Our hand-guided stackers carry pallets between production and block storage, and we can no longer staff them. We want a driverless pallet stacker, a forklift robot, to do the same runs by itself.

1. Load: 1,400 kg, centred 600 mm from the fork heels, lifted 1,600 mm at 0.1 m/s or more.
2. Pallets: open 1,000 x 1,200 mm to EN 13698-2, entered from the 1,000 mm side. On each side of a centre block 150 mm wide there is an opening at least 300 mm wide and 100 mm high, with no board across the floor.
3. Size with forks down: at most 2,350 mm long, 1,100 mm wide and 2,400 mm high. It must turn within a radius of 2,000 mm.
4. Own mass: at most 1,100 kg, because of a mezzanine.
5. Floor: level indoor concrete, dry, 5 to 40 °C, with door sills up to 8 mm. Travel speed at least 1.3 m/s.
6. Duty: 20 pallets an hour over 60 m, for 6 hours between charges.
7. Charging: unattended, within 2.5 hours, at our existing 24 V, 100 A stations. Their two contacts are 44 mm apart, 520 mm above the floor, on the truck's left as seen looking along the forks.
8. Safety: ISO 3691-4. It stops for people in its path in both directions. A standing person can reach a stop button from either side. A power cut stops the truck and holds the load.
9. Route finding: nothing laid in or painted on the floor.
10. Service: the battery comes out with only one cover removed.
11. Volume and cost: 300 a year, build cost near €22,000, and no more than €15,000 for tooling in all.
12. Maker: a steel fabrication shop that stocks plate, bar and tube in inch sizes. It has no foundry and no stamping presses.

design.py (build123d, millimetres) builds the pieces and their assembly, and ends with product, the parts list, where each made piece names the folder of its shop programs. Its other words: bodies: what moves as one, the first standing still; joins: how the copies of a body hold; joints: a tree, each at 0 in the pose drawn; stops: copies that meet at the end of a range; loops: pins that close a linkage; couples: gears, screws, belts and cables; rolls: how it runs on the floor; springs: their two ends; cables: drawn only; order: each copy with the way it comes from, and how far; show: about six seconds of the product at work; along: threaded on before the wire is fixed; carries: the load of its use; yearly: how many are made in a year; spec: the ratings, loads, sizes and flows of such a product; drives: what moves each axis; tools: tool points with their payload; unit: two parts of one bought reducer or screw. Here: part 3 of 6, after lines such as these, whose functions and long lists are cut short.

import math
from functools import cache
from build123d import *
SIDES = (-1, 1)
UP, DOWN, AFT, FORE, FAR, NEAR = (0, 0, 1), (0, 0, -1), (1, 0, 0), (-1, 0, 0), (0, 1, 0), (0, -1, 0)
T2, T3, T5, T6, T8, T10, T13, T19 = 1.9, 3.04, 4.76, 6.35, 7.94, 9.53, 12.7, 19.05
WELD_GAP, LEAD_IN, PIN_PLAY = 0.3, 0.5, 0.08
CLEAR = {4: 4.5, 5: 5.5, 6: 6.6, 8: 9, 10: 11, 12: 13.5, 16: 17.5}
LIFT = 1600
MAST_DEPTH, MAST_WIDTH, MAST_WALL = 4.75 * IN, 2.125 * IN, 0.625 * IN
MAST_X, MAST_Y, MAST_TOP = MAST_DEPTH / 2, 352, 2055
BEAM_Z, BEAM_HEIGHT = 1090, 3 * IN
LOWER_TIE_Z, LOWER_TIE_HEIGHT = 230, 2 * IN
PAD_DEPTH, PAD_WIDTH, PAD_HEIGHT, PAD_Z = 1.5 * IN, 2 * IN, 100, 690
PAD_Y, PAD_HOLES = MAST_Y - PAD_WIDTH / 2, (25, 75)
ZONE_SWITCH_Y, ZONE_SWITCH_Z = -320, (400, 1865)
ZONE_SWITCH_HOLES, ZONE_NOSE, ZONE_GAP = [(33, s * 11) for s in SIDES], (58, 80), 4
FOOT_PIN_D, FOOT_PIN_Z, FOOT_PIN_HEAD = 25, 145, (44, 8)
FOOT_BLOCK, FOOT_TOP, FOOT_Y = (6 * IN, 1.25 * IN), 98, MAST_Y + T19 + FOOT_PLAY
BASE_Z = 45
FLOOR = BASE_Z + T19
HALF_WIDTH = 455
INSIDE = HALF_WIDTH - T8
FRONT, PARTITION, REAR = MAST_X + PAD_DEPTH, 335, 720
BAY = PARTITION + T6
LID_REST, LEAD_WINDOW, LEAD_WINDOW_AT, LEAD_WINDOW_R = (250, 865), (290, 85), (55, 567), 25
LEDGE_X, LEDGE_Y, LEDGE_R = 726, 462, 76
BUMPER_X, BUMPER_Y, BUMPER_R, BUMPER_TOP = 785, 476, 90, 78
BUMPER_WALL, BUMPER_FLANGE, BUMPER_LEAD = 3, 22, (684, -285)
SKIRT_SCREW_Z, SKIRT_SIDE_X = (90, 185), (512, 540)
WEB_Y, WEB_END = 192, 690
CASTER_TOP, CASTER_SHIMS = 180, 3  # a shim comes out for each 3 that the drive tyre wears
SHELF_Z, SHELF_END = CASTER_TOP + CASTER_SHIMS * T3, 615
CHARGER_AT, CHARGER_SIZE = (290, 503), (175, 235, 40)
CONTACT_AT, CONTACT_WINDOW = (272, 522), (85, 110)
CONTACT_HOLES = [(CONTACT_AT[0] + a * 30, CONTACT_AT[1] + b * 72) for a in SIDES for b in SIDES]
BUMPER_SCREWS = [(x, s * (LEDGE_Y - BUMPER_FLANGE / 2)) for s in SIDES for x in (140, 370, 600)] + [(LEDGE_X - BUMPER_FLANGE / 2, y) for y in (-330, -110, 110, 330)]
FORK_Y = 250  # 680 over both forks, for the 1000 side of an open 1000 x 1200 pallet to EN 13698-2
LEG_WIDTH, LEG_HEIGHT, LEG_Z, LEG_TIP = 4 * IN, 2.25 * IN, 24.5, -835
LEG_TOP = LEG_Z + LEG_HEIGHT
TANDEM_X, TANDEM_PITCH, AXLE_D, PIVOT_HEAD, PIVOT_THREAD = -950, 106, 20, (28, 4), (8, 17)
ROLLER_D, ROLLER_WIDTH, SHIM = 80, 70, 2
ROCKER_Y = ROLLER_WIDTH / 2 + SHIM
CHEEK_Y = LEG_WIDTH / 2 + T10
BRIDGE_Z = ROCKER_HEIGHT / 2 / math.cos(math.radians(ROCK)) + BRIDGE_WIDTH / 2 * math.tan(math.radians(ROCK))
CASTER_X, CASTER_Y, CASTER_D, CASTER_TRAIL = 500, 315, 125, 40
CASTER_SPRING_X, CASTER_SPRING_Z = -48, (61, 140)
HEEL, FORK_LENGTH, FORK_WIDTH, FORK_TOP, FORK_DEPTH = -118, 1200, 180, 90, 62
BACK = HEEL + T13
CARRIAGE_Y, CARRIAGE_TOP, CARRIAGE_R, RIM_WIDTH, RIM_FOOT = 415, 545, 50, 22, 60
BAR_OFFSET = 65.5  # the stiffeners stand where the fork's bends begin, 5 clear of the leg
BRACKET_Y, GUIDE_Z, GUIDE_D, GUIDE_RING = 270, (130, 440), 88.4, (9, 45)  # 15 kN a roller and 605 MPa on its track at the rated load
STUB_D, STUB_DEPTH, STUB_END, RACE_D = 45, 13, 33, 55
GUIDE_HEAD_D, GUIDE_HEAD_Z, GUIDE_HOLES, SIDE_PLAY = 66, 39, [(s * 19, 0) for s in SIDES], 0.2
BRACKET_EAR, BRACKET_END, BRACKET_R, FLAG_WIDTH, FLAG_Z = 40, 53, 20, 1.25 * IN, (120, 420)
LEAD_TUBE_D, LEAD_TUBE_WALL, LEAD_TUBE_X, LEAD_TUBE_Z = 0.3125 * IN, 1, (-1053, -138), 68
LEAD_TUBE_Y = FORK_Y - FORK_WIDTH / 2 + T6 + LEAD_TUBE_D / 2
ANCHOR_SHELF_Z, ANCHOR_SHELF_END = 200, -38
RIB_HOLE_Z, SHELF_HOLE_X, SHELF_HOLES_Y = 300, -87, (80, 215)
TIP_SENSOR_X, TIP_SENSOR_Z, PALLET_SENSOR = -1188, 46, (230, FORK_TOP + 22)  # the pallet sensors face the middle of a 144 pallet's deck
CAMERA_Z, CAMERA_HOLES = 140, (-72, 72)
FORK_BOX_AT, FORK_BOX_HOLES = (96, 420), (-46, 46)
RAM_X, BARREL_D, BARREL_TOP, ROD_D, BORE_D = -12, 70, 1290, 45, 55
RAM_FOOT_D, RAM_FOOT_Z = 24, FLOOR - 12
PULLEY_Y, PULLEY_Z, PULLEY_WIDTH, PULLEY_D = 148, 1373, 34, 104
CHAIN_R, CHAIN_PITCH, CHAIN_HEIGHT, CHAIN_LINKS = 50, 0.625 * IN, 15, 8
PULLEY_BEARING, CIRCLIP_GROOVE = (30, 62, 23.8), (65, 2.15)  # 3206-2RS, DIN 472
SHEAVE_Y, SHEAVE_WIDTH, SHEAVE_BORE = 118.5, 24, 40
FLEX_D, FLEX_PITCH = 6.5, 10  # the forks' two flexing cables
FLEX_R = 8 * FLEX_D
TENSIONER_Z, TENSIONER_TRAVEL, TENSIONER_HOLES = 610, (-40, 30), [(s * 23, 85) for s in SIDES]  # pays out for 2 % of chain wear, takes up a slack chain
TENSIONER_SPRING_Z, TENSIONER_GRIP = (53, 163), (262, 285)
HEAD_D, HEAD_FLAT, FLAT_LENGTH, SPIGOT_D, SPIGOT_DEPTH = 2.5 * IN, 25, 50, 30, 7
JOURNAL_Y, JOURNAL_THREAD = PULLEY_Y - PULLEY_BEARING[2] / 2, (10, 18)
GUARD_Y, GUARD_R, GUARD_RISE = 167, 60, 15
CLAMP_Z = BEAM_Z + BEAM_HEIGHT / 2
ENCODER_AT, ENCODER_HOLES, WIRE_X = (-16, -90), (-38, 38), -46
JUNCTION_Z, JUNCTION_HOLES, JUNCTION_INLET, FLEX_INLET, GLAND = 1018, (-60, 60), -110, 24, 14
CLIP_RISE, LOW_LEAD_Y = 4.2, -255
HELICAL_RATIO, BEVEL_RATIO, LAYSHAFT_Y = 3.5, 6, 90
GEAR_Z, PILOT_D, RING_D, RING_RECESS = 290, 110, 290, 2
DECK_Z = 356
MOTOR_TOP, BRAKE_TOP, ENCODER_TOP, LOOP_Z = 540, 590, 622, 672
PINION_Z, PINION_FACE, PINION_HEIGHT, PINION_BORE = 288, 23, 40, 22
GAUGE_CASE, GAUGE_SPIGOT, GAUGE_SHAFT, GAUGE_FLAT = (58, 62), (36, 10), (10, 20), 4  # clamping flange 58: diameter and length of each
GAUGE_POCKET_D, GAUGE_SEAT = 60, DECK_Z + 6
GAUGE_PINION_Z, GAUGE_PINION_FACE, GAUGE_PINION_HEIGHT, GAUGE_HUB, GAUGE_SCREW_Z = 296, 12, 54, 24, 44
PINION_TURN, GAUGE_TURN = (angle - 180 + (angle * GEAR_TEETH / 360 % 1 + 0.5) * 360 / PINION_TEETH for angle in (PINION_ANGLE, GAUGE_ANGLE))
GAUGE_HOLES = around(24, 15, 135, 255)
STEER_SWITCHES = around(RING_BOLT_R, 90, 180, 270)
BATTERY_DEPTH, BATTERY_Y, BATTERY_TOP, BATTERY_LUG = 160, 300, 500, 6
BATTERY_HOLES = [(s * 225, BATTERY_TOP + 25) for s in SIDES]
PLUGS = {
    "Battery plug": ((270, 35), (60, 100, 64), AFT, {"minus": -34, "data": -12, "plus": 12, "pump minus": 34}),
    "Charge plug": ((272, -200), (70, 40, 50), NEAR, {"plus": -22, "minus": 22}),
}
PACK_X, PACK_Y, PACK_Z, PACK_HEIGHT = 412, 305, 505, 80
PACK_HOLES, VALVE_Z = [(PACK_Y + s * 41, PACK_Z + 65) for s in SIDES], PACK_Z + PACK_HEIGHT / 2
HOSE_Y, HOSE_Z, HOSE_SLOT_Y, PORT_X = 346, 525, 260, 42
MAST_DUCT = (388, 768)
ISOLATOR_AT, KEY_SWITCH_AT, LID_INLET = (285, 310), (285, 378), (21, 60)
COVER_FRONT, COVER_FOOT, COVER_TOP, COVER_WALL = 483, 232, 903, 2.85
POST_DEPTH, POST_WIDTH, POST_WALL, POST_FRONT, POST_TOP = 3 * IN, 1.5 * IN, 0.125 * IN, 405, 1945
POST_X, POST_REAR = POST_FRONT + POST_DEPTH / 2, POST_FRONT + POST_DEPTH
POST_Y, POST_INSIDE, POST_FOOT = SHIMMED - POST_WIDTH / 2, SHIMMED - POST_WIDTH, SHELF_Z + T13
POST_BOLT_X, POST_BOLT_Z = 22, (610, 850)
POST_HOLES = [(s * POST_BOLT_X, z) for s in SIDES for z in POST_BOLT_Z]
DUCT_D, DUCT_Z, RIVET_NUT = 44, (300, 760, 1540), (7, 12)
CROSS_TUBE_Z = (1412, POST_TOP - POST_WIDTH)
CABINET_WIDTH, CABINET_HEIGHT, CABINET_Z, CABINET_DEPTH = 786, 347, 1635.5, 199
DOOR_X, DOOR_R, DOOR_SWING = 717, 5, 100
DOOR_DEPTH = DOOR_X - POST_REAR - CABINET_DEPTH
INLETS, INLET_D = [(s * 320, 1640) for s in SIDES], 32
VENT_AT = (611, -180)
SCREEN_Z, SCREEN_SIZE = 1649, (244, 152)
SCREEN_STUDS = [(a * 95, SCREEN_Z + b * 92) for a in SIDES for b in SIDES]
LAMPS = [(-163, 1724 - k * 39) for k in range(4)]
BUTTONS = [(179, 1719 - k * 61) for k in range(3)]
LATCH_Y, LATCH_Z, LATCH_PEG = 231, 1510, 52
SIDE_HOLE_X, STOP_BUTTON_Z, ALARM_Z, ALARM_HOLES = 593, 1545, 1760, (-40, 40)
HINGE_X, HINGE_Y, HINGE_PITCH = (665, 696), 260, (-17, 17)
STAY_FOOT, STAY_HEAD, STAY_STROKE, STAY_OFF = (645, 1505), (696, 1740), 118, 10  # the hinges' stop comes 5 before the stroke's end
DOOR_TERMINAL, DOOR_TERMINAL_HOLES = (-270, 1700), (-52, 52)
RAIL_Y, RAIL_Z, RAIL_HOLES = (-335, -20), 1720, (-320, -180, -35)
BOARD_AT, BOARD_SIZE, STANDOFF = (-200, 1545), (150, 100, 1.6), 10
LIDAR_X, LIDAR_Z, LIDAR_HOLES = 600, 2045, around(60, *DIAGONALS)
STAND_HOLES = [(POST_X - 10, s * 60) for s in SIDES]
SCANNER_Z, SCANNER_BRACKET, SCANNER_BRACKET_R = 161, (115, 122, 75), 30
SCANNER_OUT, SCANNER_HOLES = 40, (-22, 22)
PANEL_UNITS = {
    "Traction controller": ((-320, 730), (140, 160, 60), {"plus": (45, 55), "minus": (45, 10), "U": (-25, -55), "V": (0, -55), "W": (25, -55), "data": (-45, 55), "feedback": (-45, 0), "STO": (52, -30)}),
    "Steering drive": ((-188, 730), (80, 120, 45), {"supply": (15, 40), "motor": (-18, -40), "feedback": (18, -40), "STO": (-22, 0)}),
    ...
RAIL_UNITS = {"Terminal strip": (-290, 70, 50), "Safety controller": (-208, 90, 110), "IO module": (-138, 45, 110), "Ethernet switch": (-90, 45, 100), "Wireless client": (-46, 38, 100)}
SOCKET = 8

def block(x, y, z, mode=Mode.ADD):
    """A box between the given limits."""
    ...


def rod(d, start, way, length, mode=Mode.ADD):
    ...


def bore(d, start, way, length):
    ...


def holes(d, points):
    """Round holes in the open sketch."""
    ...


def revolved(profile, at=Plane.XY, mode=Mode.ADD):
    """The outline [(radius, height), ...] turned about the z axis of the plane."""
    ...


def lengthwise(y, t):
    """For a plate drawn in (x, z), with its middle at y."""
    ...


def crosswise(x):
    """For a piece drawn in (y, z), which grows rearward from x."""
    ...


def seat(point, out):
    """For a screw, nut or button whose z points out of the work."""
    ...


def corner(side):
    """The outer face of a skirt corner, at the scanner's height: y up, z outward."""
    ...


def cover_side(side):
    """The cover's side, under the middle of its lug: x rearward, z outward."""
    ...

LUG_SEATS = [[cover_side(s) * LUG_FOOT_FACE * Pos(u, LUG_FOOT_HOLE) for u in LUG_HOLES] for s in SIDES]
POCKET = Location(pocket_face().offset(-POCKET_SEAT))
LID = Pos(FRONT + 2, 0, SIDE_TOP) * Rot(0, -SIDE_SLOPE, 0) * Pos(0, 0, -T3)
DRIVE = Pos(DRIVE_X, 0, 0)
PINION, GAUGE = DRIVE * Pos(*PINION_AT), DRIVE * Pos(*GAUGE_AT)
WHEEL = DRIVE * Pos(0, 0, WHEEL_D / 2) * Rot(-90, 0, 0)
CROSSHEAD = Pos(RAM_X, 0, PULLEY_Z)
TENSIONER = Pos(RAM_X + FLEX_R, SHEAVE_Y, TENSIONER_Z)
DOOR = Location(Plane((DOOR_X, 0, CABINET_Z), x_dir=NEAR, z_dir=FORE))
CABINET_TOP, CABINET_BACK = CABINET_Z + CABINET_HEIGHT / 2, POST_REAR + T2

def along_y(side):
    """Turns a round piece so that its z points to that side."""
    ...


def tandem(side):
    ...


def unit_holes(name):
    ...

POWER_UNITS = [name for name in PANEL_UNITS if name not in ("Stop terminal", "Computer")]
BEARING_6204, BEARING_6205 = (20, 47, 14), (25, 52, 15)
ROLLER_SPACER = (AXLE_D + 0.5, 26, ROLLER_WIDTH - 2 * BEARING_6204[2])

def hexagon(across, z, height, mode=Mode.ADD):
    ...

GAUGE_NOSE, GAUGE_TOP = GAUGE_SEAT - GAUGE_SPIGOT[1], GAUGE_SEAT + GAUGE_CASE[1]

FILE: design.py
def make_steering_encoder():
    r, spigot = GAUGE_CASE[0] / 2, GAUGE_SPIGOT[0] / 2 - 0.02
    with BuildPart() as case:
        revolved([(0, GAUGE_NOSE), (spigot - LEAD_IN, GAUGE_NOSE), (spigot, GAUGE_NOSE + LEAD_IN), (spigot, GAUGE_SEAT), (r, GAUGE_SEAT), (r, GAUGE_TOP - 2), (r - 2, GAUGE_TOP), (0, GAUGE_TOP)])
        rod(12, (0, 0, GAUGE_TOP), UP, SOCKET)
        bore(GAUGE_SHAFT[0] + 0.05, (0, 0, GAUGE_NOSE), UP, 45)
        bore(20.1, (0, 0, GAUGE_SEAT), UP, 25.1)
        for x, y in GAUGE_HOLES:
            bore(4, (x, y, GAUGE_SEAT), UP, 8)
    return case.part


def make_encoder_shaft():
    """Its two bearings are drawn as a collar"""
    r, tip = GAUGE_SHAFT[0] / 2 - 0.01, GAUGE_NOSE - GAUGE_SHAFT[1]
    with BuildPart() as shaft:
        revolved([(0, tip), (r - LEAD_IN, tip), (r, tip + LEAD_IN), (r, GAUGE_NOSE + 44), (0, GAUGE_NOSE + 44)])
        rod(20, (0, 0, GAUGE_SEAT + 0.05), UP, 25)
        block((-r, -GAUGE_FLAT), (-r, r), (tip, GAUGE_NOSE - 4), Mode.SUBTRACT)
    return shaft.part


# ---------------------------------------------------------------- bought lift gear

PISTON_Z = BARREL_TOP - 80 - LIFT / 2
PISTON_SEAL = (BORE_D - 10, BORE_D + 1.6, 8)  # as it is before fitting
PISTON_SEAL_Z = PISTON_Z + 10
ROD_TOP = PULLEY_Z - HEAD_FLAT


def make_cylinder_barrel():
    r, foot, head, gland = BARREL_D / 2, RAM_FOOT_D / 2, BARREL_TOP - 40, ROD_D / 2 + 0.05
    with BuildPart() as barrel:
        revolved([(0, RAM_FOOT_Z), (foot - 1, RAM_FOOT_Z), (foot, RAM_FOOT_Z + 1), (foot, FLOOR), (r, FLOOR), (r, BARREL_TOP - 3), (r - 3, BARREL_TOP),
                  (gland, BARREL_TOP), (gland, head + 37), (gland + 4, head + 37), (gland + 4, head + 32), (gland, head + 32), (gland, head + 28), (gland + 4, head + 28), (gland + 4, head + 20), (gland, head + 20), (gland, head),
                  (BORE_D / 2, head), (BORE_D / 2, PISTON_Z), (25, PISTON_Z), (25, 95), (0, 95)])
        bore(10, (0, 0, RAM_FOOT_Z), UP, 20)
        port = PORT_X - RAM_X
        block((r - 5, port + 14), (-16, 16), (88, 125))  # burst valve, port G3/8
        rod(19, (port, 0, 125), UP, 25)
        bore(9, (0, 0, 105), AFT, port + 4.5)
        bore(9, (port, 0, 105), UP, 45)
        rod(14, (r - 2, 0, head - 4), AFT, 14)  # breather with its filter, port G1/8: the rod side holds only air
        bore(4, (0, 0, head - 4), AFT, r + 12)
    return barrel.part


def make_cylinder_rod():
    r, piston, spigot = ROD_D / 2, BORE_D / 2 - 0.05, SPIGOT_D / 2 - 0.03
    with BuildPart() as ram:
        revolved([(0, PISTON_Z), (piston, PISTON_Z), (piston, PISTON_Z + 40), (r, PISTON_Z + 40), (r, ROD_TOP), (spigot, ROD_TOP), (spigot, ROD_TOP + 5.5), (spigot - 0.5, ROD_TOP + 6), (0, ROD_TOP + 6)])
        bore(12, (0, 0, ROD_TOP + 6), DOWN, 32)
        groove = (PISTON_SEAL_Z, PISTON_SEAL_Z + PISTON_SEAL[2])
        revolved([(PISTON_SEAL[0] / 2, z) for z in groove] + [(BORE_D, z) for z in groove[::-1]], mode=Mode.SUBTRACT)
    return ram.part


U_BOLT_R, U_BOLT_END = BARREL_D / 2 + 5, MAST_X + T19 + 12 - RAM_X


def make_u_bolt():
    with BuildPart() as bolt:
        with BuildLine() as path:
            Line((U_BOLT_END, -U_BOLT_R), (0, -U_BOLT_R))
            ThreePointArc((0, -U_BOLT_R), (-U_BOLT_R, 0), (0, U_BOLT_R))
            Line((0, U_BOLT_R), (U_BOLT_END, U_BOLT_R))
        with BuildSketch(Plane((U_BOLT_END, -U_BOLT_R, 0), z_dir=FORE)):
            Circle(5)
        sweep(path=path.line)
    return bolt.part


ANCHOR_THREAD, ANCHOR_PIN, CHAIN_PIN = (-104, 18), 46, 5.94
CHAIN_END = ANCHOR_PIN + CHAIN_LINKS * CHAIN_PITCH + CHAIN_HEIGHT / 2


def make_chain_anchor():
    with BuildPart() as anchor:
        rod(16, (0, 0, ANCHOR_THREAD[0]), UP, ANCHOR_THREAD[1] - ANCHOR_THREAD[0])
        block((-11, 11), (-15, 15), (ANCHOR_THREAD[1], ANCHOR_PIN + 9))
        block((-11, 11), (-11, 11), (ANCHOR_PIN - 10, ANCHOR_PIN + 9), Mode.SUBTRACT)
        bore(CHAIN_PIN, (0, -15, ANCHOR_PIN), FAR, 30)
    return anchor.part


def make_chain_end():
    """The links next to an anchor, which never reach the pulley; the run between the two ends is among the cables"""
    leaf, leaves = 4.3, 5
    with BuildPart() as chain:
        for layer in range(leaves):
            with BuildSketch(Plane.XZ.offset((layer - leaves / 2) * leaf)):
                with Locations(*[(0, ANCHOR_PIN + (k + 0.5) * CHAIN_PITCH) for k in range(layer % 2, CHAIN_LINKS, 2)]):
                    SlotCenterToCenter(CHAIN_PITCH, CHAIN_HEIGHT, rotation=90)
                    holes(14, [(s * 12.5, 0) for s in SIDES])
            extrude(amount=leaf)
        for k in range(CHAIN_LINKS + 1):
            length = 23 if k else 30
            rod(CHAIN_PIN, (0, -length / 2, ANCHOR_PIN + k * CHAIN_PITCH), FAR, length)
    return chain.part


def make_guide_stub():
    """The roller's weld-on bolt; z = 0 lies on the bracket. With ring and head off it takes a 6 fillet round its shoulder and one in the bore behind it"""
    r, race, low = STUB_D / 2 - 0.02, RACE_D / 2, GUIDE_RING[0] - 0.05
    with BuildPart() as stub:
        revolved([(0, -STUB_DEPTH), (r - 1, -STUB_DEPTH), (r, 1 - STUB_DEPTH), (r, 0), (race + 2, 0), (race + 2, low), (race, low), (race, STUB_END - LEAD_IN), (race - LEAD_IN, STUB_END), (0, STUB_END)])
        for x, y in GUIDE_HOLES:
            bore(5, (x, y, STUB_END), DOWN, 14)
    return stub.part


def make_guide_ring():
    """With its rollers and their inner race, which are left undrawn"""
    r, race, recess, (low, high) = GUIDE_D / 2, RACE_D / 2 + 0.05, GUIDE_HEAD_D / 2 + 1, GUIDE_RING
    with BuildPart() as ring:
        revolved([(race, low), (r - 1, low), (r, low + 1), (r, high - 1), (r - 1, high), (recess, high), (recess, GUIDE_HEAD_Z - 0.05), (race, GUIDE_HEAD_Z - 0.05)])
    return ring.part


def make_guide_head():
    """Keeps the ring on, and holds the side roller, whose eccentric pin sets the carriage's side play. That roller is drawn as a pad"""
    end, race, rim = MAST_Y - MAST_WALL - BRACKET_Y - T19 - SIDE_PLAY, RACE_D / 2, GUIDE_HEAD_D / 2
    with BuildPart() as head:
        revolved([(0, STUB_END), (race, STUB_END), (race, GUIDE_HEAD_Z), (rim, GUIDE_HEAD_Z), (rim, GUIDE_RING[1]), (14, GUIDE_RING[1]), (12, end), (0, end)])
        for x, y in GUIDE_HOLES:
            bore(CLEAR[5], (x, y, STUB_END), UP, end)
            bore(9.5, (x, y, GUIDE_HEAD_Z), UP, end)
    return head.part


PISTON_HEIGHT = 8


def make_tensioner_housing():
    """Its piston stops on the floor and on the bore's shoulder"""
    (seat_z, roof), (sink, rise), wall = TENSIONER_SPRING_Z, TENSIONER_TRAVEL, FRONT - RAM_X - FLEX_R
    floor = seat_z - PISTON_HEIGHT + sink
    with BuildPart() as housing:
        revolved([(0, 0), (15, 0), (15, roof + 5), (4.05, roof + 5), (4.05, roof), (10.5, roof), (10.5, seat_z + rise), (12.1, seat_z + rise), (12.1, floor), (0, floor)])
        block((14, wall), (-3, 3), (40, 130))
        block((wall - 4, wall), (-32, 32), (40, 130))
        for y, z in TENSIONER_HOLES:
            bore(CLEAR[6], (wall, y, z), FORE, 4)
    return housing.part


def make_tensioner_rod():
    """With its piston, and the yoke that grips both cables"""
    seat_z, (low, high), yoke = TENSIONER_SPRING_Z[0], TENSIONER_GRIP, 215
    with BuildPart() as plunger:
        revolved([(0, seat_z - PISTON_HEIGHT), (12, seat_z - PISTON_HEIGHT), (12, seat_z), (4, seat_z), (4, yoke), (0, yoke)])
        block((-8, 8), (-12, 12), (yoke, high))
        block((-5, 5), (-12, 12), (yoke + 8, low), Mode.SUBTRACT)
        for s in SIDES:
            bore(FLEX_D, (0, s * FLEX_PITCH / 2, low), UP, high - low)
    return plunger.part


PACK_HALF, PACK_FRONT = 65, BAY - PACK_X


def make_pack_manifold():
    with BuildPart() as manifold:
        block((PACK_FRONT, PACK_HALF), (-PACK_HALF, PACK_HALF), (PACK_Z, PACK_Z + PACK_HEIGHT))
        rod(19, (PACK_FRONT, HOSE_Y - PACK_Y, HOSE_Z), FORE, 20)  # port G3/8, through the partition
        rod(24, (PACK_HALF, 30, VALVE_Z), AFT, 30)  # relief valve
        bore(9, (PACK_FRONT - 20, HOSE_Y - PACK_Y, HOSE_Z), AFT, 26 - PACK_FRONT)
        bore(10, (0, -6, HOSE_Z), FAR, HOSE_Y - PACK_Y + 6)
        bore(9, (0, 0, PACK_Z), UP, HOSE_Z - PACK_Z)
        for y, z in PACK_HOLES:
            bore(10, (PACK_FRONT, y - PACK_Y, z), AFT, 18)
    return manifold.part


def make_pack_tank():
    with BuildPart() as tank:
        for inset, mode in ((0, Mode.ADD), (3, Mode.SUBTRACT)):
            with BuildSketch(Plane.XY.offset(PACK_Z)):
                RectangleRounded(2 * (PACK_HALF - inset), 2 * (PACK_HALF - inset), 22 - inset)
            extrude(amount=inset - 290, mode=mode)
        rod(30, (PACK_HALF - 2, 0, PACK_Z - 35), AFT, 22)  # filler
    return tank.part


def make_pack_pump():
    with BuildPart() as pump:
        block((-34, 34), (-28, 28), (PACK_Z - 75, PACK_Z))
        revolved([(0, PACK_Z - 75), (8, PACK_Z - 75), (8, PACK_Z - 245), (28, PACK_Z - 245), (28, PACK_Z - 270), (0, PACK_Z - 270)])
    return pump.part


PUMP_STUD_Z = (740, 640)


def make_pack_motor():
    low = PACK_Z + PACK_HEIGHT
    with BuildPart() as motor:
        revolved([(0, low), (64, low), (64, low + 18), (62, low + 18), (62, low + 170), (64, low + 170), (64, low + 184), (55, low + 190), (0, low + 190)])
        for z in PUMP_STUD_Z:
            rod(16, (58, 0, z), AFT, 6 + SOCKET)
    return motor.part


def make_lowering_valve():
    with BuildPart() as valve:
        rod(20, (PACK_HALF, -28, VALVE_Z), AFT, 66)
        rod(44, (PACK_HALF + 10, -28, VALVE_Z), AFT, 48)
        block((PACK_HALF + 22, PACK_HALF + 46), (-40, -16), (VALVE_Z, VALVE_Z + 38))
    return valve.part


# ---------------------------------------------------------------- bought electrics


PLUG_NOSE, PLUG_WALL = 20, 6


def make_battery():
    middle = PARTITION - BATTERY_DEPTH / 2
    with BuildPart() as battery:
        block((PARTITION - BATTERY_DEPTH, PARTITION), (-BATTERY_Y, BATTERY_Y), (LEG_TOP, BATTERY_TOP))
        fillet(battery.edges().filter_by(Axis.Z), 8)
        for at, (length, width, _), _, _ in PLUGS.values():
            with BuildSketch(Plane.XY.offset(BATTERY_TOP)):
                with Locations(at):
                    RectangleRounded(length - 2 * PLUG_WALL + 0.2, width - 2 * PLUG_WALL + 0.2, 4)
            extrude(amount=-PLUG_NOSE - 1, mode=Mode.SUBTRACT)
        for s in SIDES:
            block((middle - 22, middle + 22), (s * 130 - 4, s * 130 + 4), (BATTERY_TOP, BATTERY_TOP + 36))  # lifting eye
            bore(20, (middle, s * 130 - 4, BATTERY_TOP + 17), FAR, 8)
        for y, z in BATTERY_HOLES:
            block((PARTITION - BATTERY_LUG, PARTITION), (y - 15, y + 15), (BATTERY_TOP, z + 15))
            bore(CLEAR[8], (PARTITION, y, z), FORE, BATTERY_LUG)
    return battery.part


def plug_outlet(name, lead):
    """Where a lead leaves its plug, from the plug's seat."""
    _, (length, width, height), out, leads = PLUGS[name]
    return Vector(out[0] * length / 2, out[1] * width / 2, height - 14) + Vector(UP).cross(Vector(out)) * leads[lead]


def make_plug(name):
    """Keyed and latched in the battery's socket"""
    _, (length, width, height), out, leads = PLUGS[name]
    with BuildPart() as plug:
        for inset, rise in ((0, height), (PLUG_WALL, -PLUG_NOSE)):
            with BuildSketch():
                RectangleRounded(length - 2 * inset, width - 2 * inset, 4)
            extrude(amount=rise)
        for lead in leads:
            rod(17, plug_outlet(name, lead), out, SOCKET)
    return plug.part


def make_unit(name):
    """A cased unit with two fixing flanges, cooling grooves and its keyed sockets"""
    (y, z), (width, height, depth), sockets = PANEL_UNITS[name]
    with BuildPart() as unit:
        with BuildSketch():
            RectangleRounded(width, height + 28, 4)
            holes(CLEAR[5], [(a - y, b - z) for a, b in unit_holes(name)])
        extrude(amount=4)
        with BuildSketch():
            RectangleRounded(width, height, 5)
        extrude(amount=depth)
        for k in range(12, depth - 10, 8):
            for s in SIDES:
                block((s * width / 2 - 3, s * width / 2 + 3), (-height / 2 + 8, height / 2 - 8), (k, k + 4), Mode.SUBTRACT)
        for u, v in sockets.values():
            rod(15, (u, v, depth), UP, SOCKET)
    return unit.part


def make_din_rail():
    """Top hat 35 x 7.5 to EN 60715"""
    half = [(13.5, 0), (13.5, 6.5), (17.5, 6.5), (17.5, 7.5), (12.5, 7.5), (12.5, 1)]
    with BuildPart() as rail:
        with BuildSketch(Plane.YZ.offset(RAIL_Y[0])):
            Polygon(*half, *[(-u, v) for u, v in reversed(half)], align=None)
        extrude(amount=RAIL_Y[1] - RAIL_Y[0])
        for y in RAIL_HOLES:
            bore(CLEAR[5], (y, 0, 0), UP, 1)
    return rail.part


def make_rail_unit(name):
    """Two sprung catches snap behind the rail"""
    _, width, depth = RAIL_UNITS[name]
    x = (-width / 2, width / 2)
    with BuildPart() as unit:
        block(x, (-48, 48), (4.5, depth))
        chamfer(unit.edges().filter_by(Axis.X).group_by(Axis.Z)[-1], 8)
        with BuildSketch(Plane.YZ.offset(x[0])):
            Polygon((-18, 4.5), (-16.9, 6.2), (-16.9, 6.5), (-17.5, 6.5), (-17.5, 7.5), (17.5, 7.5), (17.5, 6.5), (16.9, 6.5), (16.9, 6.2), (18, 4.5), align=None)
            with Locations(*[(s * 20, 4.5) for s in SIDES], *[(s * 16.5, 7.5) for s in SIDES]):
                Rectangle(2, 18, align=(Align.CENTER, Align.MIN))
        extrude(amount=width, mode=Mode.SUBTRACT)
        for v in (-28, 0, 28):
            block((x[0] + 5, x[1] - 5), (v - 7, v + 7), (depth, depth + SOCKET))
    return unit.part


def make_screen():
    """Seen from inside, its glass flush in the door."""
    width, height = SCREEN_SIZE
    with BuildPart() as screen:
        with BuildSketch(Plane.XY.offset(T2)):
            RectangleRounded(width + 26, height + 50, 5)
            holes(CLEAR[4], [(y, z - SCREEN_Z) for y, z in SCREEN_STUDS])
        extrude(amount=3)
        with BuildSketch(Plane.XY.offset(0.5)):
            RectangleRounded(width - 1, height - 1, 2)
        extrude(amount=34)
        rod(14, (-60, 0, 34.5), UP, SOCKET)
    return screen.part


def make_button(m, head):
    """A panel button or lamp with the given head; the panel's face is z = 0."""
    with BuildPart() as button:
        revolved([(0, -36), (m / 2 - 2, -36), (m / 2 - 2, -14), (m / 2, -14), (m / 2, 0), *head, (0, head[-1][1])])
    return button.part


FLUSH_HEAD = [(12.5, 0), (12.5, 2), (11, 3), (9, 3), (9, 2)]
LAMP_HEAD = [(9.5, 0), (9.5, 1.5), (6, 3)]
MUSHROOM_HEAD = [(13, 0), (13, 5), (8, 5), (8, 9), (14.5, 9), (14.5, 14), (9, 17)]
LATCH_REACH = DOOR_DEPTH + T2
LATCH_END = -LATCH_REACH - 2.8


def make_latch():
    with BuildPart() as latch:
        with BuildSketch():
            with Locations((0, LATCH_PEG / 2)):
                RectangleRounded(34, 92, 8)
        extrude(amount=5)
        rod(22, (0, 0, 0), DOWN, 14)
        rod(8, (0, LATCH_PEG, 0), DOWN, 5)
        bore(12.1, (0, 0, 5), DOWN, 19)
    return latch.part


def make_latch_handle():
    with BuildPart() as handle:
        with BuildSketch(Plane.XY.offset(5.05)):
            with Locations((0, LATCH_PEG / 2)):
                SlotOverall(78, 18, rotation=90)
        extrude(amount=3)
        rod(12, (0, 0, -LATCH_REACH), UP, LATCH_REACH + 6)
        rod(16, (0, 0, -14.05), DOWN, 2)  # retaining collar
        block((-4, 4), (-4, 4), (LATCH_END, -LATCH_REACH))  # square for the cam
        bore(5, (0, 0, LATCH_END), UP, 11)
    return handle.part


def make_latch_cam():
    with BuildPart() as cam:
        with BuildSketch():
            with Locations((0, -13)):
                SlotOverall(46, 20, rotation=90)
            Rectangle(8.05, 8.05, mode=Mode.SUBTRACT)
        extrude(amount=3)
    return cam.part


KNUCKLE_Z = 5


def hinge_leaf(side, knuckles):
    half = (HINGE_X[1] - HINGE_X[0]) / 2
    block(sorted((side * 5, side * (half + 9))), (-27, 27), (0, 3))
    for y in HINGE_PITCH:
        bore(CLEAR[5], (side * half, y, 0), UP, 3)
    for y in knuckles:
        block(sorted((0, side * 5)), y, (0, 3))
        rod(9, (0, y[0], KNUCKLE_Z), FAR, y[1] - y[0])


def make_cabinet_leaf():
    with BuildPart() as leaf:
        hinge_leaf(-1, [(-27, -12), (12, 27)])
        block((-11, 0), (-12, 12), (0, 3), mode=Mode.SUBTRACT)  # window for the stop
        rod(4, (0, -12, KNUCKLE_Z), FAR, 24)
    return leaf.part


def make_door_leaf():
    with BuildPart() as leaf:
        hinge_leaf(1, [(-11.95, 11.95)])
        with Locations(Pos(0, 0, KNUCKLE_Z) * Rot(0, DOOR_SWING, 0) * Pos(0, 0, -KNUCKLE_Z)):
            block((-9, 0), (-11.95, 11.95), (0, 4))  # stop: lands on the cabinet's roof
        bore(4.05, (0, -12, KNUCKLE_Z), FAR, 24)
    return leaf.part


STAY_LENGTH = math.dist(STAY_FOOT, STAY_HEAD)


def make_stay_pin():
    """Captive in the gas spring's eye; it is screwed to the wall at z = 0"""
    low, high = STAY_OFF - 3.05, STAY_OFF + 3.05
    with BuildPart() as pin:
        revolved([(0, 0), (8, 0), (8, 1.5), (6, 1.5), (6, low), (4.5, low), (4.5, high), (0, high)])
        hexagon(13, high, 2.5)
        bore(5, (0, 0, 0), UP, 10.1)
    return pin.part


def stay_eye(x):
    rod(18, (x, 0, STAY_OFF - 3), UP, 6)
    bore(9.1, (x, 0, 0), UP, 2 * STAY_OFF)


STAY_PISTON = STAY_LENGTH - 45


def make_stay_sleeve():
    """The gas spring's tube, which hangs from the door"""
    gland = STAY_PISTON - STAY_STROKE
    with BuildPart() as sleeve:
        revolved([(3.05, gland - 18), (7.5, gland - 18), (7.5, STAY_LENGTH - 16), (2.5, STAY_LENGTH - 14), (2.5, STAY_LENGTH - 7), (0, STAY_LENGTH - 7),
                  (0, STAY_PISTON + 12), (6.5, STAY_PISTON + 12), (6.5, gland), (3.05, gland)], Plane((0, 0, STAY_OFF), z_dir=AFT))
        stay_eye(STAY_LENGTH)
    return sleeve.part


def make_stay_slide():
    """The gas spring's rod and piston"""
    with BuildPart() as slide:
        revolved([(0, 7), (2.5, 7), (2.5, 12), (3, 12), (3, STAY_PISTON), (6.45, STAY_PISTON), (6.45, STAY_PISTON + 10), (0, STAY_PISTON + 10)], Plane((0, 0, STAY_OFF), z_dir=AFT))
        stay_eye(0)
    return slide.part


def make_door_terminal():
    """Gathers the leads of lamps and buttons into one cable"""
    with BuildPart() as terminal:
        with BuildSketch():
            RectangleRounded(118, 30, 4)
            holes(CLEAR[4], [(y, 0) for y in DOOR_TERMINAL_HOLES])
        extrude(amount=3)
        block((-44, 44), (-15, 15), (0, 30))
        rod(14, (20, 15, 11), FAR, SOCKET)
    return terminal.part


def make_voice_alarm():
    with BuildPart() as alarm:
        with BuildSketch():
            SlotOverall(96, 50)
        extrude(amount=22)
        bore(36, (0, 0, 0), UP, 5)
        for x in ALARM_HOLES:
            bore(4, (x, 0, 0), UP, 9)
    return alarm.part


def make_vent_plug():
    with BuildPart() as plug:
        revolved([(4, -10), (8, -10), (8, 0), (11, 0), (11, 4), (9, 6), (0, 6), (0, 4), (4, 4)])
        bore(2, (-11, 0, 2), AFT, 22)
    return plug.part

def make_isolator():
    with BuildPart() as isolator:
        block((-28, 28), (-35, 35), (-60, 0))
        rod(22, (0, 0, 0), UP, 14)
        rod(8, (0, 0, 14), UP, 26)
        for s in SIDES:
            rod(16, (s * 15, -35, -35), NEAR, SOCKET)
    return isolator.part


def make_isolator_knob():
    with BuildPart() as knob:
        revolved([(4, 26), (11, 26), (13, 40), (24, 44), (25, 52), (18, 59), (0, 61), (0, 40), (4, 40)])
    return knob.part


CONTACT_OUT, CONTACT_X = T8 + CHARGER_SIZE[2] - 8, 22


def make_contact_plate():
    """z = 0 is the side plate's inner face."""
    with BuildPart() as plate:
        with BuildSketch():
            RectangleRounded(100, 168, 6)
            holes(CLEAR[6], [(x - CONTACT_AT[0], z - CONTACT_AT[1]) for x, z in CONTACT_HOLES])
        extrude(amount=-6)
        with BuildSketch():
            RectangleRounded(CONTACT_WINDOW[0] + 5, CONTACT_WINDOW[1] + 5, 5)
        extrude(amount=CONTACT_OUT)
        for s in SIDES:
            block((s * CONTACT_X - 10, s * CONTACT_X + 10), (-46, 46), (CONTACT_OUT - 18, CONTACT_OUT), Mode.SUBTRACT)
            bore(10, (s * CONTACT_X, 38, -6), UP, CONTACT_OUT)
    return plate.part


def make_contact_bar():
    with BuildPart() as bar:
        block((-10, 10), (-46, 46), (CONTACT_OUT - 18, CONTACT_OUT - 12))
        rod(10, (0, 38, -20), UP, CONTACT_OUT + 4)
    return bar.part


def bumper_plan(x, y, r, z):
    with BuildSketch(Plane.XY.offset(z), mode=Mode.PRIVATE) as plan:
        with Locations((FRONT, 0)):
            Rectangle(x - FRONT, 2 * y, align=(Align.MIN, Align.CENTER))
        fillet(plan.vertices().group_by(Axis.X)[-1], r)
    return plan.sketch


def ledge_plan(grow, z):
    return bumper_plan(LEDGE_X + grow, LEDGE_Y + grow, LEDGE_R + grow, z)


BUMPER_LOW = BASE_Z - BUMPER_WALL


def make_contact_edge():
    """Foam round a switching strip, 56 deep at the drive end. It gives 13 before the scanners' guards meet, and 11 along the flanks: enough for creeping, while the scanners' fields protect in travel."""
    outside, inside = bumper_plan(BUMPER_X, BUMPER_Y, BUMPER_R, BUMPER_LOW), ledge_plan(BUMPER_WALL, BUMPER_LOW)
    with BuildPart() as edge:
        extrude(outside, BUMPER_TOP - BUMPER_LOW)
        fillet([e for e in edge.edges().filter_by(Axis.Z, reverse=True) if e.center().X > FRONT + 1], 8)
        extrude(inside, BUMPER_TOP - BUMPER_LOW, mode=Mode.SUBTRACT)
    return edge.part


def make_edge_rail():
    """The angle that carries the foam; it is screwed from under the base plate, away from the sensing face"""
    outside, ledge, opening = ledge_plan(BUMPER_WALL, BUMPER_LOW), ledge_plan(0, BASE_Z), ledge_plan(-BUMPER_FLANGE, BUMPER_LOW)
    with BuildPart() as rail:
        extrude(outside, BUMPER_TOP - BUMPER_LOW)
        for plan in (ledge, opening):
            extrude(plan, BUMPER_TOP - BUMPER_LOW, mode=Mode.SUBTRACT)
        for x, y in BUMPER_SCREWS:
            bore(CLEAR[5], (x, y, BUMPER_LOW), UP, BUMPER_WALL)
    return rail.part


SCANNER_FOOT = T3 - SCANNER_BRACKET[1] / 2


def make_scanner():
    with BuildPart() as scanner:
        block((-34, 34), (SCANNER_FOOT, SCANNER_FOOT + 48), (SCANNER_OUT - 31, SCANNER_OUT + 31))
        fillet(scanner.edges().filter_by(Axis.Y), 9)
        revolved([(0, 0), (22, 0), (28, 30), (28, 35), (25, 38), (0, 38)], Plane((0, SCANNER_FOOT + 48, SCANNER_OUT), z_dir=FAR))
        rod(12, (0, -35, SCANNER_OUT - 31), DOWN, 5)
        for x in SCANNER_HOLES:
            bore(5, (x, SCANNER_FOOT, SCANNER_OUT), FAR, 10)
    return scanner.part


def make_lidar():
    with BuildPart() as lidar:
        revolved([(0, -10), (7, -10), (7, 0), (68, 0), (68, 5), (48, 5), (48, 42), (42, 45), (42, 78), (46, 80), (46, 86), (40, 90), (0, 90)])
        for x, y in LIDAR_HOLES:
            bore(CLEAR[5], (x, y, 0), UP, 5)
    return lidar.part


def make_antenna():
    with BuildPart() as antenna:
        revolved([(0, -22), (4, -22), (4, -14), (8, -14), (8, 0), (18, 0), (18, 8), (14, 64), (10, 70), (0, 70)])
    return antenna.part


def make_camera():
    with BuildPart() as camera:
        with BuildSketch():
            RectangleRounded(162, 34, 6)
            holes(CLEAR[5], [(y, 0) for y in CAMERA_HOLES])
        extrude(amount=4)
        block((-60, 60), (-17, 17), (0, 32))
        with BuildSketch():
            RectangleRounded(98, 26, 6)
        extrude(amount=-10)
        for y in (-32, 0, 32):
            bore(16, (y, 0, -10), UP, 1.5)
        rod(12, (48, 17, SHELF_HOLE_X - BACK), FAR, SOCKET)
    return camera.part


SENSOR_LENGTH = 55


def make_sensor():
    """M12 x 1, looking along +z from z = 0"""
    with BuildPart() as sensor:
        revolved([(0, 0), (5.5, 0), (6, -0.5), (6, -45), (4.5, -45), (4.5, -SENSOR_LENGTH), (0, -SENSOR_LENGTH)])
    return sensor.part


def make_zone_switch():
    with BuildPart() as switch:
        block((-16, ZONE_NOSE[1]), (-18, 18), (0, 20))
        block(ZONE_NOSE, (-18, 18), (BRACKET_END + ZONE_GAP - MAST_X - T8, 0))
        rod(10, (8, -18, 10), NEAR, SOCKET)
        for y, z in ZONE_SWITCH_HOLES:
            bore(5, (y, z, 0), UP, 12)
    return switch.part


def make_height_encoder():
    with BuildPart() as encoder:
        with BuildSketch():
            RectangleRounded(74, 92, 5)
            holes(CLEAR[5], [(0, y) for y in ENCODER_HOLES])
        extrude(amount=4)
        block((-37, 37), (-27, 27), (0, 72))
        rod(10, (WIRE_X - ENCODER_AT[0], 0, 72), UP, 10)
        rod(12, (37, 0, 45), AFT, SOCKET)
    return encoder.part


def make_wire_end():
    with BuildPart() as end:
        rod(6, (0, 0, 0), UP, 12)
        hexagon(10, -6, 6)
    return end.part


def make_fork_box():
    with BuildPart() as box:
        with BuildSketch():
            RectangleRounded(108, 24, 5)
            holes(CLEAR[5], [(y, 0) for y in FORK_BOX_HOLES])
        extrude(amount=4)
        with BuildSketch():
            RectangleRounded(68, 70, 6)
        extrude(amount=54)
        rod(22, (SHEAVE_Y - FORK_BOX_AT[0], 35, RAM_X - FLEX_R - BACK), FAR, GLAND)
        for y in (-24, -12, 0, 12, 24):
            rod(10, (y, -35, SHELF_HOLE_X - BACK), NEAR, SOCKET)
    return box.part


def make_junction_box():
    with BuildPart() as box:
        with BuildSketch():
            RectangleRounded(272, 88, 8)
        extrude(amount=40)
        fillet(box.edges().group_by(Axis.Z)[-1], 4)
        rod(24, (LID_INLET[1], -44, 23), NEAR, GLAND)
        for y in (FLEX_INLET, JUNCTION_INLET):
            rod(24, (y, 0, 0), DOWN, GLAND)
        for y in JUNCTION_HOLES:
            bore(5, (y, 0, 0), UP, 10)
    return box.part


def make_post_cap():
    with BuildPart() as cap:
        with BuildSketch():
            RectangleRounded(POST_DEPTH, POST_WIDTH, 1.5 * POST_WALL)
        extrude(amount=5)
        with BuildSketch():
            RectangleRounded(POST_DEPTH - 2 * POST_WALL, POST_WIDTH - 2 * POST_WALL, 0.6 * POST_WALL)
        extrude(amount=-14)
    return cap.part


# ---------------------------------------------------------------- where each copy stands


def lying(points, z, out=UP, frame=Location()):
    """Seats at plan points on a level of the frame."""
    return [frame * seat((x, y, z), out) for x, y in points]


def facing(points, x, out=AFT):
    """Seats at points (y, z) of a cross wall."""
    return [seat((x, y, z), out) for y, z in points]


def flanking(points, y):
    """Seats at points (x, z) on both sides; a negative y faces inward."""
    return [seat((x, s * abs(y), z), (0, s * y, 0)) for s in SIDES for x, z in points]


def stacked(places, height):
    return [place * Pos(0, 0, height) for place in places]


FLIP = Rot(180, 0, 0)
AXLES = [tandem(s) * Pos(k * TANDEM_PITCH / 2, 0) * along_y(1) for s in SIDES for k in SIDES]
PIVOTS = [tandem(s) * along_y(s) for s in SIDES]
CASTERS = [Pos(CASTER_X, s * CASTER_Y) for s in SIDES]
FEET = [Pos(0, s * (FOOT_Y + FOOT_BLOCK[1] / 2)) for s in SIDES]
SHIM_AT = [(POST_X, z) for z in POST_BOLT_Z] + [(sum(SKIRT_SIDE_X) / 2, SKIRT_SCREW_Z[0])]
GUIDES = [Pos(0, s * (BRACKET_Y + T19), z) * along_y(s) for s in SIDES for z in GUIDE_Z]
JOURNALS = [CROSSHEAD * along_y(s) for s in SIDES]
GUARDS = [Location(Plane((RAM_X, s * GUARD_Y, PULLEY_Z), x_dir=(-s, 0, 0), z_dir=(0, s, 0))) for s in SIDES]
ANCHORS = [Pos(x, s * PULLEY_Y, z) for x, z in ((RAM_X - CHAIN_R, ANCHOR_SHELF_Z + T19), (RAM_X + CHAIN_R, BEAM_Z + BEAM_HEIGHT)) for s in SIDES]
ANCHOR_NUTS = [place * Pos(0, 0, -grip) * FLIP for place, grip in zip(ANCHORS, (T19, T19, BEAM_HEIGHT, BEAM_HEIGHT))]
ROLLER_SIDES = [axle * turn for axle in AXLES for turn in (Location(), FLIP)]
TAPERS = [WHEEL * Pos(0, 0, 53) * FLIP, WHEEL * Pos(0, 0, 112)]
FORK_BARS = [s * FORK_Y + k * BAR_OFFSET for s in SIDES for k in SIDES]
TIP_SENSORS = [seat((TIP_SENSOR_X - 12, s * FORK_Y, TIP_SENSOR_Z), FORE) for s in SIDES]
PALLET_SENSORS = facing([(s * PALLET_SENSOR[0], PALLET_SENSOR[1]) for s in SIDES], HEEL, FORE)
SWITCH_PLATES = [crosswise(MAST_X) * Pos(ZONE_SWITCH_Y, z) for z in ZONE_SWITCH_Z]
CONTACTS = Location(Plane.XZ.offset(INSIDE)) * Pos(*CONTACT_AT)
LATCHES = [crosswise(DOOR_X) * Pos(s * LATCH_Y, LATCH_Z) for s in SIDES]
HINGES = [Pos(sum(HINGE_X) / 2, s * HINGE_Y, CABINET_TOP) for s in SIDES]
ALARMS = [Location(Plane((SIDE_HOLE_X, s * (CABINET_WIDTH / 2 - T2), ALARM_Z), x_dir=AFT, z_dir=(0, -s, 0))) for s in SIDES]
STAYS = [Location(Plane((STAY_FOOT[0], s * (CABINET_WIDTH / 2 - T2), STAY_FOOT[1]), x_dir=(STAY_HEAD[0] - STAY_FOOT[0], 0, STAY_HEAD[1] - STAY_FOOT[1]), z_dir=(0, -s, 0))) for s in SIDES]
STAY_PINS = STAYS + [place * Pos(STAY_LENGTH, 0) for place in STAYS]
ISOLATOR = LID * Pos(*ISOLATOR_AT)
BOARD = crosswise(POST_REAR + STANDOFF) * Pos(*BOARD_AT)
PANEL_FACE = BAY + T8
UNIT_FACE = {**dict.fromkeys(POWER_UNITS, PANEL_FACE), "Stop terminal": BAY, "Computer": CABINET_BACK}

PLACES = {
    "Base plate": [Pos(0, 0, BASE_Z)],
    "Ram sill": [Pos(0, 0, BASE_Z - T13)],
    "Mast stay": [Pos(0, 0, PAD_Z + PAD_HEIGHT / 2 - s * T6 / 2) * Rot(180 * (s < 0), 0, 0) for s in SIDES],
    "Floor grommet": lying([BUMPER_LEAD], BASE_Z),
    "Window grommet": [crosswise(PARTITION) * Pos(*LEAD_WINDOW_AT)],
    "Duct grommet": facing([MAST_DUCT], PARTITION),
    "Cable clip": [crosswise(MAST_X) * Pos(ZONE_SWITCH_Y + 8, z) for z in (1300, 1500, 1700)] + [crosswise(FRONT) * Pos(y, z) * FLIP for y in (LOW_LEAD_Y, ENCODER_AT[1]) for z in (420, 700)],
    "Leg": [Pos(LEG_TIP, s * FORK_Y, LEG_Z + LEG_HEIGHT / 2) for s in SIDES],
    "Leg cheek": [tandem(s) * lengthwise(k * (CHEEK_Y - T10 / 2), T10) for s in SIDES for k in SIDES],
    "Leg bridge": [tandem(s) * Pos(0, 0, BRIDGE_Z) for s in SIDES],
    "Bulkhead": [crosswise(FRONT)],
    "Partition": [crosswise(PARTITION)],
    "Near side plate": [lengthwise(T8 / 2 - HALF_WIDTH, T8)],
    "Far side plate": [lengthwise(HALF_WIDTH - T8 / 2, T8)],
    "Drive web": [lengthwise(s * WEB_Y, T19) for s in SIDES],
    "Caster shelf": [Pos(0, s * (INSIDE + WEB_Y + T19 / 2) / 2, SHELF_Z + T13 * (s < 0)) * Rot(180 * (s < 0), 0, 0) for s in SIDES],
    "Foot block": [place * Pos(FRONT - FOOT_BLOCK[0] / 2, 0) for place in FEET],
    "Pivot block": FEET,
    "Foot pin": flanking([(0, FOOT_PIN_Z)], FOOT_Y + FOOT_BLOCK[1]),
    "Lid ledge": [LID * Pos(0, s * (INSIDE - T19 / 2)) for s in SIDES],
    "Lid": [LID],
    "Hatch": stacked([LID], T3),
    "Shield": [crosswise(FRONT - T3)],
    "Charging box": [Location(Plane((CHARGER_AT[0], -HALF_WIDTH - CHARGER_SIZE[2], CHARGER_AT[1]), x_dir=FORE, z_dir=FAR))],
    "Skirt": [Location(Plane((REAR, 0, 0), x_dir=NEAR, z_dir=FORE))],
    "Scanner bracket": [corner(s) for s in SIDES],
    "Scanner": [corner(s) for s in SIDES],
    "Contact edge": [Location()],
    "Edge rail": [Location()],
    "Side shim": [lengthwise(s * (INSIDE - T2 / 2), T2) * Pos(*at) for at in SHIM_AT for s in SIDES],
    "Rocker": [tandem(s) * lengthwise(k * (ROCKER_Y + T13 / 2), T13) for s in SIDES for k in SIDES],
    "Roller axle": AXLES,
    "Load roller": AXLES,
    "Roller spacer": stacked(AXLES, -ROLLER_SPACER[2] / 2),
    "Roller bearing inner": stacked(ROLLER_SIDES, ROLLER_WIDTH / 2 - BEARING_6204[2]),
    "Roller bearing outer": stacked(ROLLER_SIDES, ROLLER_WIDTH / 2 - BEARING_6204[2]),
    "Pivot pin": stacked(PIVOTS, CHEEK_Y),
    "Caster plate": CASTERS,
    "Caster fork": CASTERS,
    "Caster arm": CASTERS,
    "Caster spring": [place * Pos(CASTER_SPRING_X, 0, CASTER_SPRING_Z[0]) for place in CASTERS],
    "Caster shim": [place * Pos(0, 0, CASTER_TOP + k * T3) for place in CASTERS for k in range(CASTER_SHIMS)],
    "Caster wheel": [place * Pos(CASTER_TRAIL, 0, CASTER_D / 2) * along_y(1) for place in CASTERS],
    "Upright": [Pos(0, s * MAST_Y) * Rot(0, 0, 180 * (s > 0)) for s in SIDES],
    "Foot boss": [Pos(0, s * (MAST_Y + T19 / 2), FOOT_PIN_Z) for s in SIDES],
    "Cross beam": [Pos(MAST_X, 0, BEAM_Z)],
    "Lower tie": [Pos(MAST_X, 0, LOWER_TIE_Z)],
    "Mast pad": [Pos(MAST_X, s * PAD_Y, PAD_Z) for s in SIDES],
    "Anchor lug": [Pos(MAST_X, s * PULLEY_Y, BEAM_Z) for s in SIDES],
    "Saddle": [Pos(RAM_X, 0, BEAM_Z + 8)],
    "Switch plate": SWITCH_PLATES,
    "Zone switch": stacked(SWITCH_PLATES, T8),
    "Top tie": [Pos(0, 0, MAST_TOP)],
    "Cylinder barrel": [Pos(RAM_X, 0)],
    "Cylinder rod": [Pos(RAM_X, 0)],
    "Piston seal": [Pos(RAM_X, 0, PISTON_SEAL_Z)],
    "Rod seal": [Pos(RAM_X, 0, BARREL_TOP - 20)],
    "Rod wiper": [Pos(RAM_X, 0, BARREL_TOP - 8)],
    "U bolt": [Pos(RAM_X, 0, CLAMP_Z)],
    "Crosshead": [CROSSHEAD * Rot(90, 0, 0)],
    "Chain pulley": stacked(JOURNALS, PULLEY_Y),
    "Pulley bearing inner": stacked(JOURNALS, JOURNAL_Y),
    "Pulley bearing outer": stacked(JOURNALS, JOURNAL_Y),
    "Circlip": stacked(JOURNALS, JOURNAL_Y + PULLEY_BEARING[2]),
    "Pulley spacer": stacked(JOURNALS, JOURNAL_Y + PULLEY_BEARING[2]),
    "Cable sheave": stacked(JOURNALS[1:], SHEAVE_Y),
    "Pulley guard": GUARDS,
    "Pulley hood": GUARDS[:1],
    "Sheave hood": GUARDS[1:],
    "Tensioner housing": [TENSIONER],
    "Tensioner rod": [TENSIONER],
    "Tensioner spring": stacked([TENSIONER], TENSIONER_SPRING_Z[0]),
    "Chain anchor": ANCHORS,
    "Chain end": ANCHORS,
    "Height encoder": [Pos(*ENCODER_AT, FLOOR)],
    "Wire end": [Pos(WIRE_X, ENCODER_AT[1], ANCHOR_SHELF_Z)],
    "Junction box": [crosswise(FRONT) * Pos(0, JUNCTION_Z)],
    "Carriage plate": [crosswise(HEEL)],
    "Carriage rim": [Location(Plane((BACK + RIM_WIDTH / 2, 0, CARRIAGE_TOP), x_dir=FAR, z_dir=DOWN))],
    "Anchor shelf": [Pos(0, 0, ANCHOR_SHELF_Z)],
    "Roller bracket": [lengthwise(-BRACKET_Y - T19 / 2, T19), lengthwise(BRACKET_Y + T19 / 2, T19) * Pos(0, sum(GUIDE_Z), T19) * FLIP],
    "Switch flag": [Pos(BRACKET_END, -BRACKET_Y)],
    **{name: GUIDES for name in ("Guide stub", "Guide ring", "Guide head")},
    "Fork": [Pos(HEEL, s * FORK_Y, FORK_TOP) for s in SIDES],
    "Fork stiffener": [lengthwise(y, T19) for y in FORK_BARS],
    "Lead tube": facing([(s * LEAD_TUBE_Y, LEAD_TUBE_Z) for s in SIDES], LEAD_TUBE_X[0]),
    "Sensor lug": [crosswise(TIP_SENSOR_X) * Pos(s * FORK_Y, 0) for s in SIDES],
    "Fork sensor": TIP_SENSORS + PALLET_SENSORS,
    "Camera": [crosswise(BACK) * Pos(0, CAMERA_Z)],
    "Fork box": [crosswise(BACK) * Pos(*FORK_BOX_AT)],
    "Drive deck": [DRIVE * Pos(0, 0, DECK_Z)],
    "Steering gear": [DRIVE * Pos(0, 0, GEAR_Z)],
    "Steering pinion": [PINION * Pos(0, 0, PINION_Z) * Rot(0, 0, PINION_TURN)],
    "Steering encoder": [GAUGE],
    "Encoder shaft": [GAUGE * Rot(0, 0, GAUGE_TURN)],
    "Encoder pinion": [GAUGE * Pos(0, 0, GAUGE_PINION_Z) * Rot(0, 0, GAUGE_TURN)],
    "Loop bracket": [DRIVE * Pos(0, 0, BRAKE_TOP)],
    "Steering switch": lying(STEER_SWITCHES, DECK_Z - 2, DOWN, DRIVE),
    **{name: [DRIVE] for name in ("Slewing outer ring", "Slewing inner ring", "Gearbox housing", "Input pinion", "Traction stator", "Traction rotor", "Brake magnet", "Brake disc", "Motor encoder")},
    **{name: [WHEEL] for name in ("Wheel shaft", "Drive rim", "Drive tyre")},
    **{name: [PINION] for name in ("Planetary case", "Planetary input", "Servo stator", "Servo rotor")},
    "Planetary output": [PINION * Rot(0, 0, PINION_TURN)],
    "Layshaft": [DRIVE * Pos(0, LAYSHAFT_Y)],
    **{f"Layshaft bearing {ring}": [DRIVE * Pos(0, LAYSHAFT_Y, z) for z in (222, 245)] for ring in ("inner", "outer")},
    **{f"Motor bearing {ring}": [DRIVE * Pos(0, 0, z) for z in (312, 512)] for ring in ("inner", "outer")},
    "Taper cone": TAPERS,
    "Taper cup": TAPERS,
    "Wheel seal": [WHEEL * Pos(0, 0, 23)],
    "Battery": [Location()],
    **{name: [Pos(*plug[0], BATTERY_TOP)] for name, plug in PLUGS.items()},
    **{name: [Pos(PACK_X, PACK_Y)] for name in ("Pack manifold", "Pack tank", "Pack pump", "Pack motor", "Lowering valve")},
    "Contact plate": [CONTACTS],
    "Contact bar": [CONTACTS * Pos(s * CONTACT_X, 0) for s in SIDES],
    "Power panel": [crosswise(BAY)],
    **{name: [crosswise(UNIT_FACE[name]) * Pos(*unit[0])] for name, unit in PANEL_UNITS.items()},
    "Isolator": [ISOLATOR],
    "Isolator knob": [ISOLATOR],
    "Key switch": lying([KEY_SWITCH_AT], T3, UP, LID),
    "Lid grommet": lying([LID_INLET], 0, UP, LID),
    "Post": [Pos(POST_X, s * POST_Y, POST_FOOT) * Rot(0, 0, 180 * (s < 0)) for s in SIDES],
    "Post grommet": flanking([(POST_X, z) for z in DUCT_Z], -POST_INSIDE - POST_WALL),
    "Rivet nut": stacked(sum(LUG_SEATS, []), -T3),
    "Post cap": [Pos(POST_X, s * POST_Y, POST_TOP) for s in SIDES],
    "Lower cross tube": [Pos(POST_X, -POST_INSIDE, CROSS_TUBE_Z[0] + POST_WIDTH / 2) * along_y(1) * Rot(0, 0, 180)],
    "Upper cross tube": [Pos(POST_X, -POST_INSIDE, CROSS_TUBE_Z[1] + POST_WIDTH / 2) * along_y(1)],
    "Sleeve": flanking([(POST_X + x, z) for x, z in POST_HOLES], POST_INSIDE) + lying(STAND_HOLES, POST_TOP - POST_WIDTH),
    "Back plate": [crosswise(POST_REAR - T6)],
    "Cover lug": [cover_side(s) for s in SIDES],
    "Cover": [Location()],
    "Pocket plate": [POCKET],
    "Nut strip": [cover_side(s) * Pos(0, 0, -COVER_WALL - T6) for s in SIDES],
    "Cabinet": [crosswise(POST_REAR)],
    "Cabinet side": [lengthwise(s * (CABINET_WIDTH - T2) / 2, T2) for s in SIDES],
    "Inlet grommet": facing(INLETS, POST_REAR),
    "Top grommet": lying([(LIDAR_X, 0)], CABINET_TOP - T2),
    "Vent plug": lying([VENT_AT], CABINET_TOP - CABINET_HEIGHT, DOWN),
    "Cabinet door": [DOOR],
    "Cabinet leaf": HINGES,
    "Door leaf": HINGES,
    "Stay pin": STAY_PINS,
    "Stay sleeve": STAYS,
    "Stay slide": STAYS,
    "Door terminal": [DOOR * Pos(-DOOR_TERMINAL[0], DOOR_TERMINAL[1] - CABINET_Z, T2)],
    "Screen": [DOOR * Pos(0, SCREEN_Z - CABINET_Z)],
    "Lamp": facing(LAMPS, DOOR_X),
    "Button": facing(BUTTONS, DOOR_X),
    "Stop button": flanking([(SIDE_HOLE_X, STOP_BUTTON_Z)], CABINET_WIDTH / 2),
    "Latch": LATCHES,
    "Latch handle": LATCHES,
    "Latch cam": stacked(LATCHES, -LATCH_REACH - 3),
    "Voice alarm": ALARMS,
    "DIN rail": [crosswise(CABINET_BACK) * Pos(0, RAIL_Z)],
    **{name: [crosswise(CABINET_BACK) * Pos(unit[0], RAIL_Z)] for name, unit in RAIL_UNITS.items()},
    "Relay board": [BOARD],
    "Lidar bracket": [Pos(0, 0, POST_TOP)],
    "Stand grommet": lying([(LIDAR_X, 0)], POST_TOP + T5, DOWN),
    "Lidar tube": [Pos(LIDAR_X, 0, POST_TOP + T5)],
    "Lidar plate": [Pos(LIDAR_X, 0, LIDAR_Z - T6)],
    "Lidar": [Pos(LIDAR_X, 0, LIDAR_Z)],
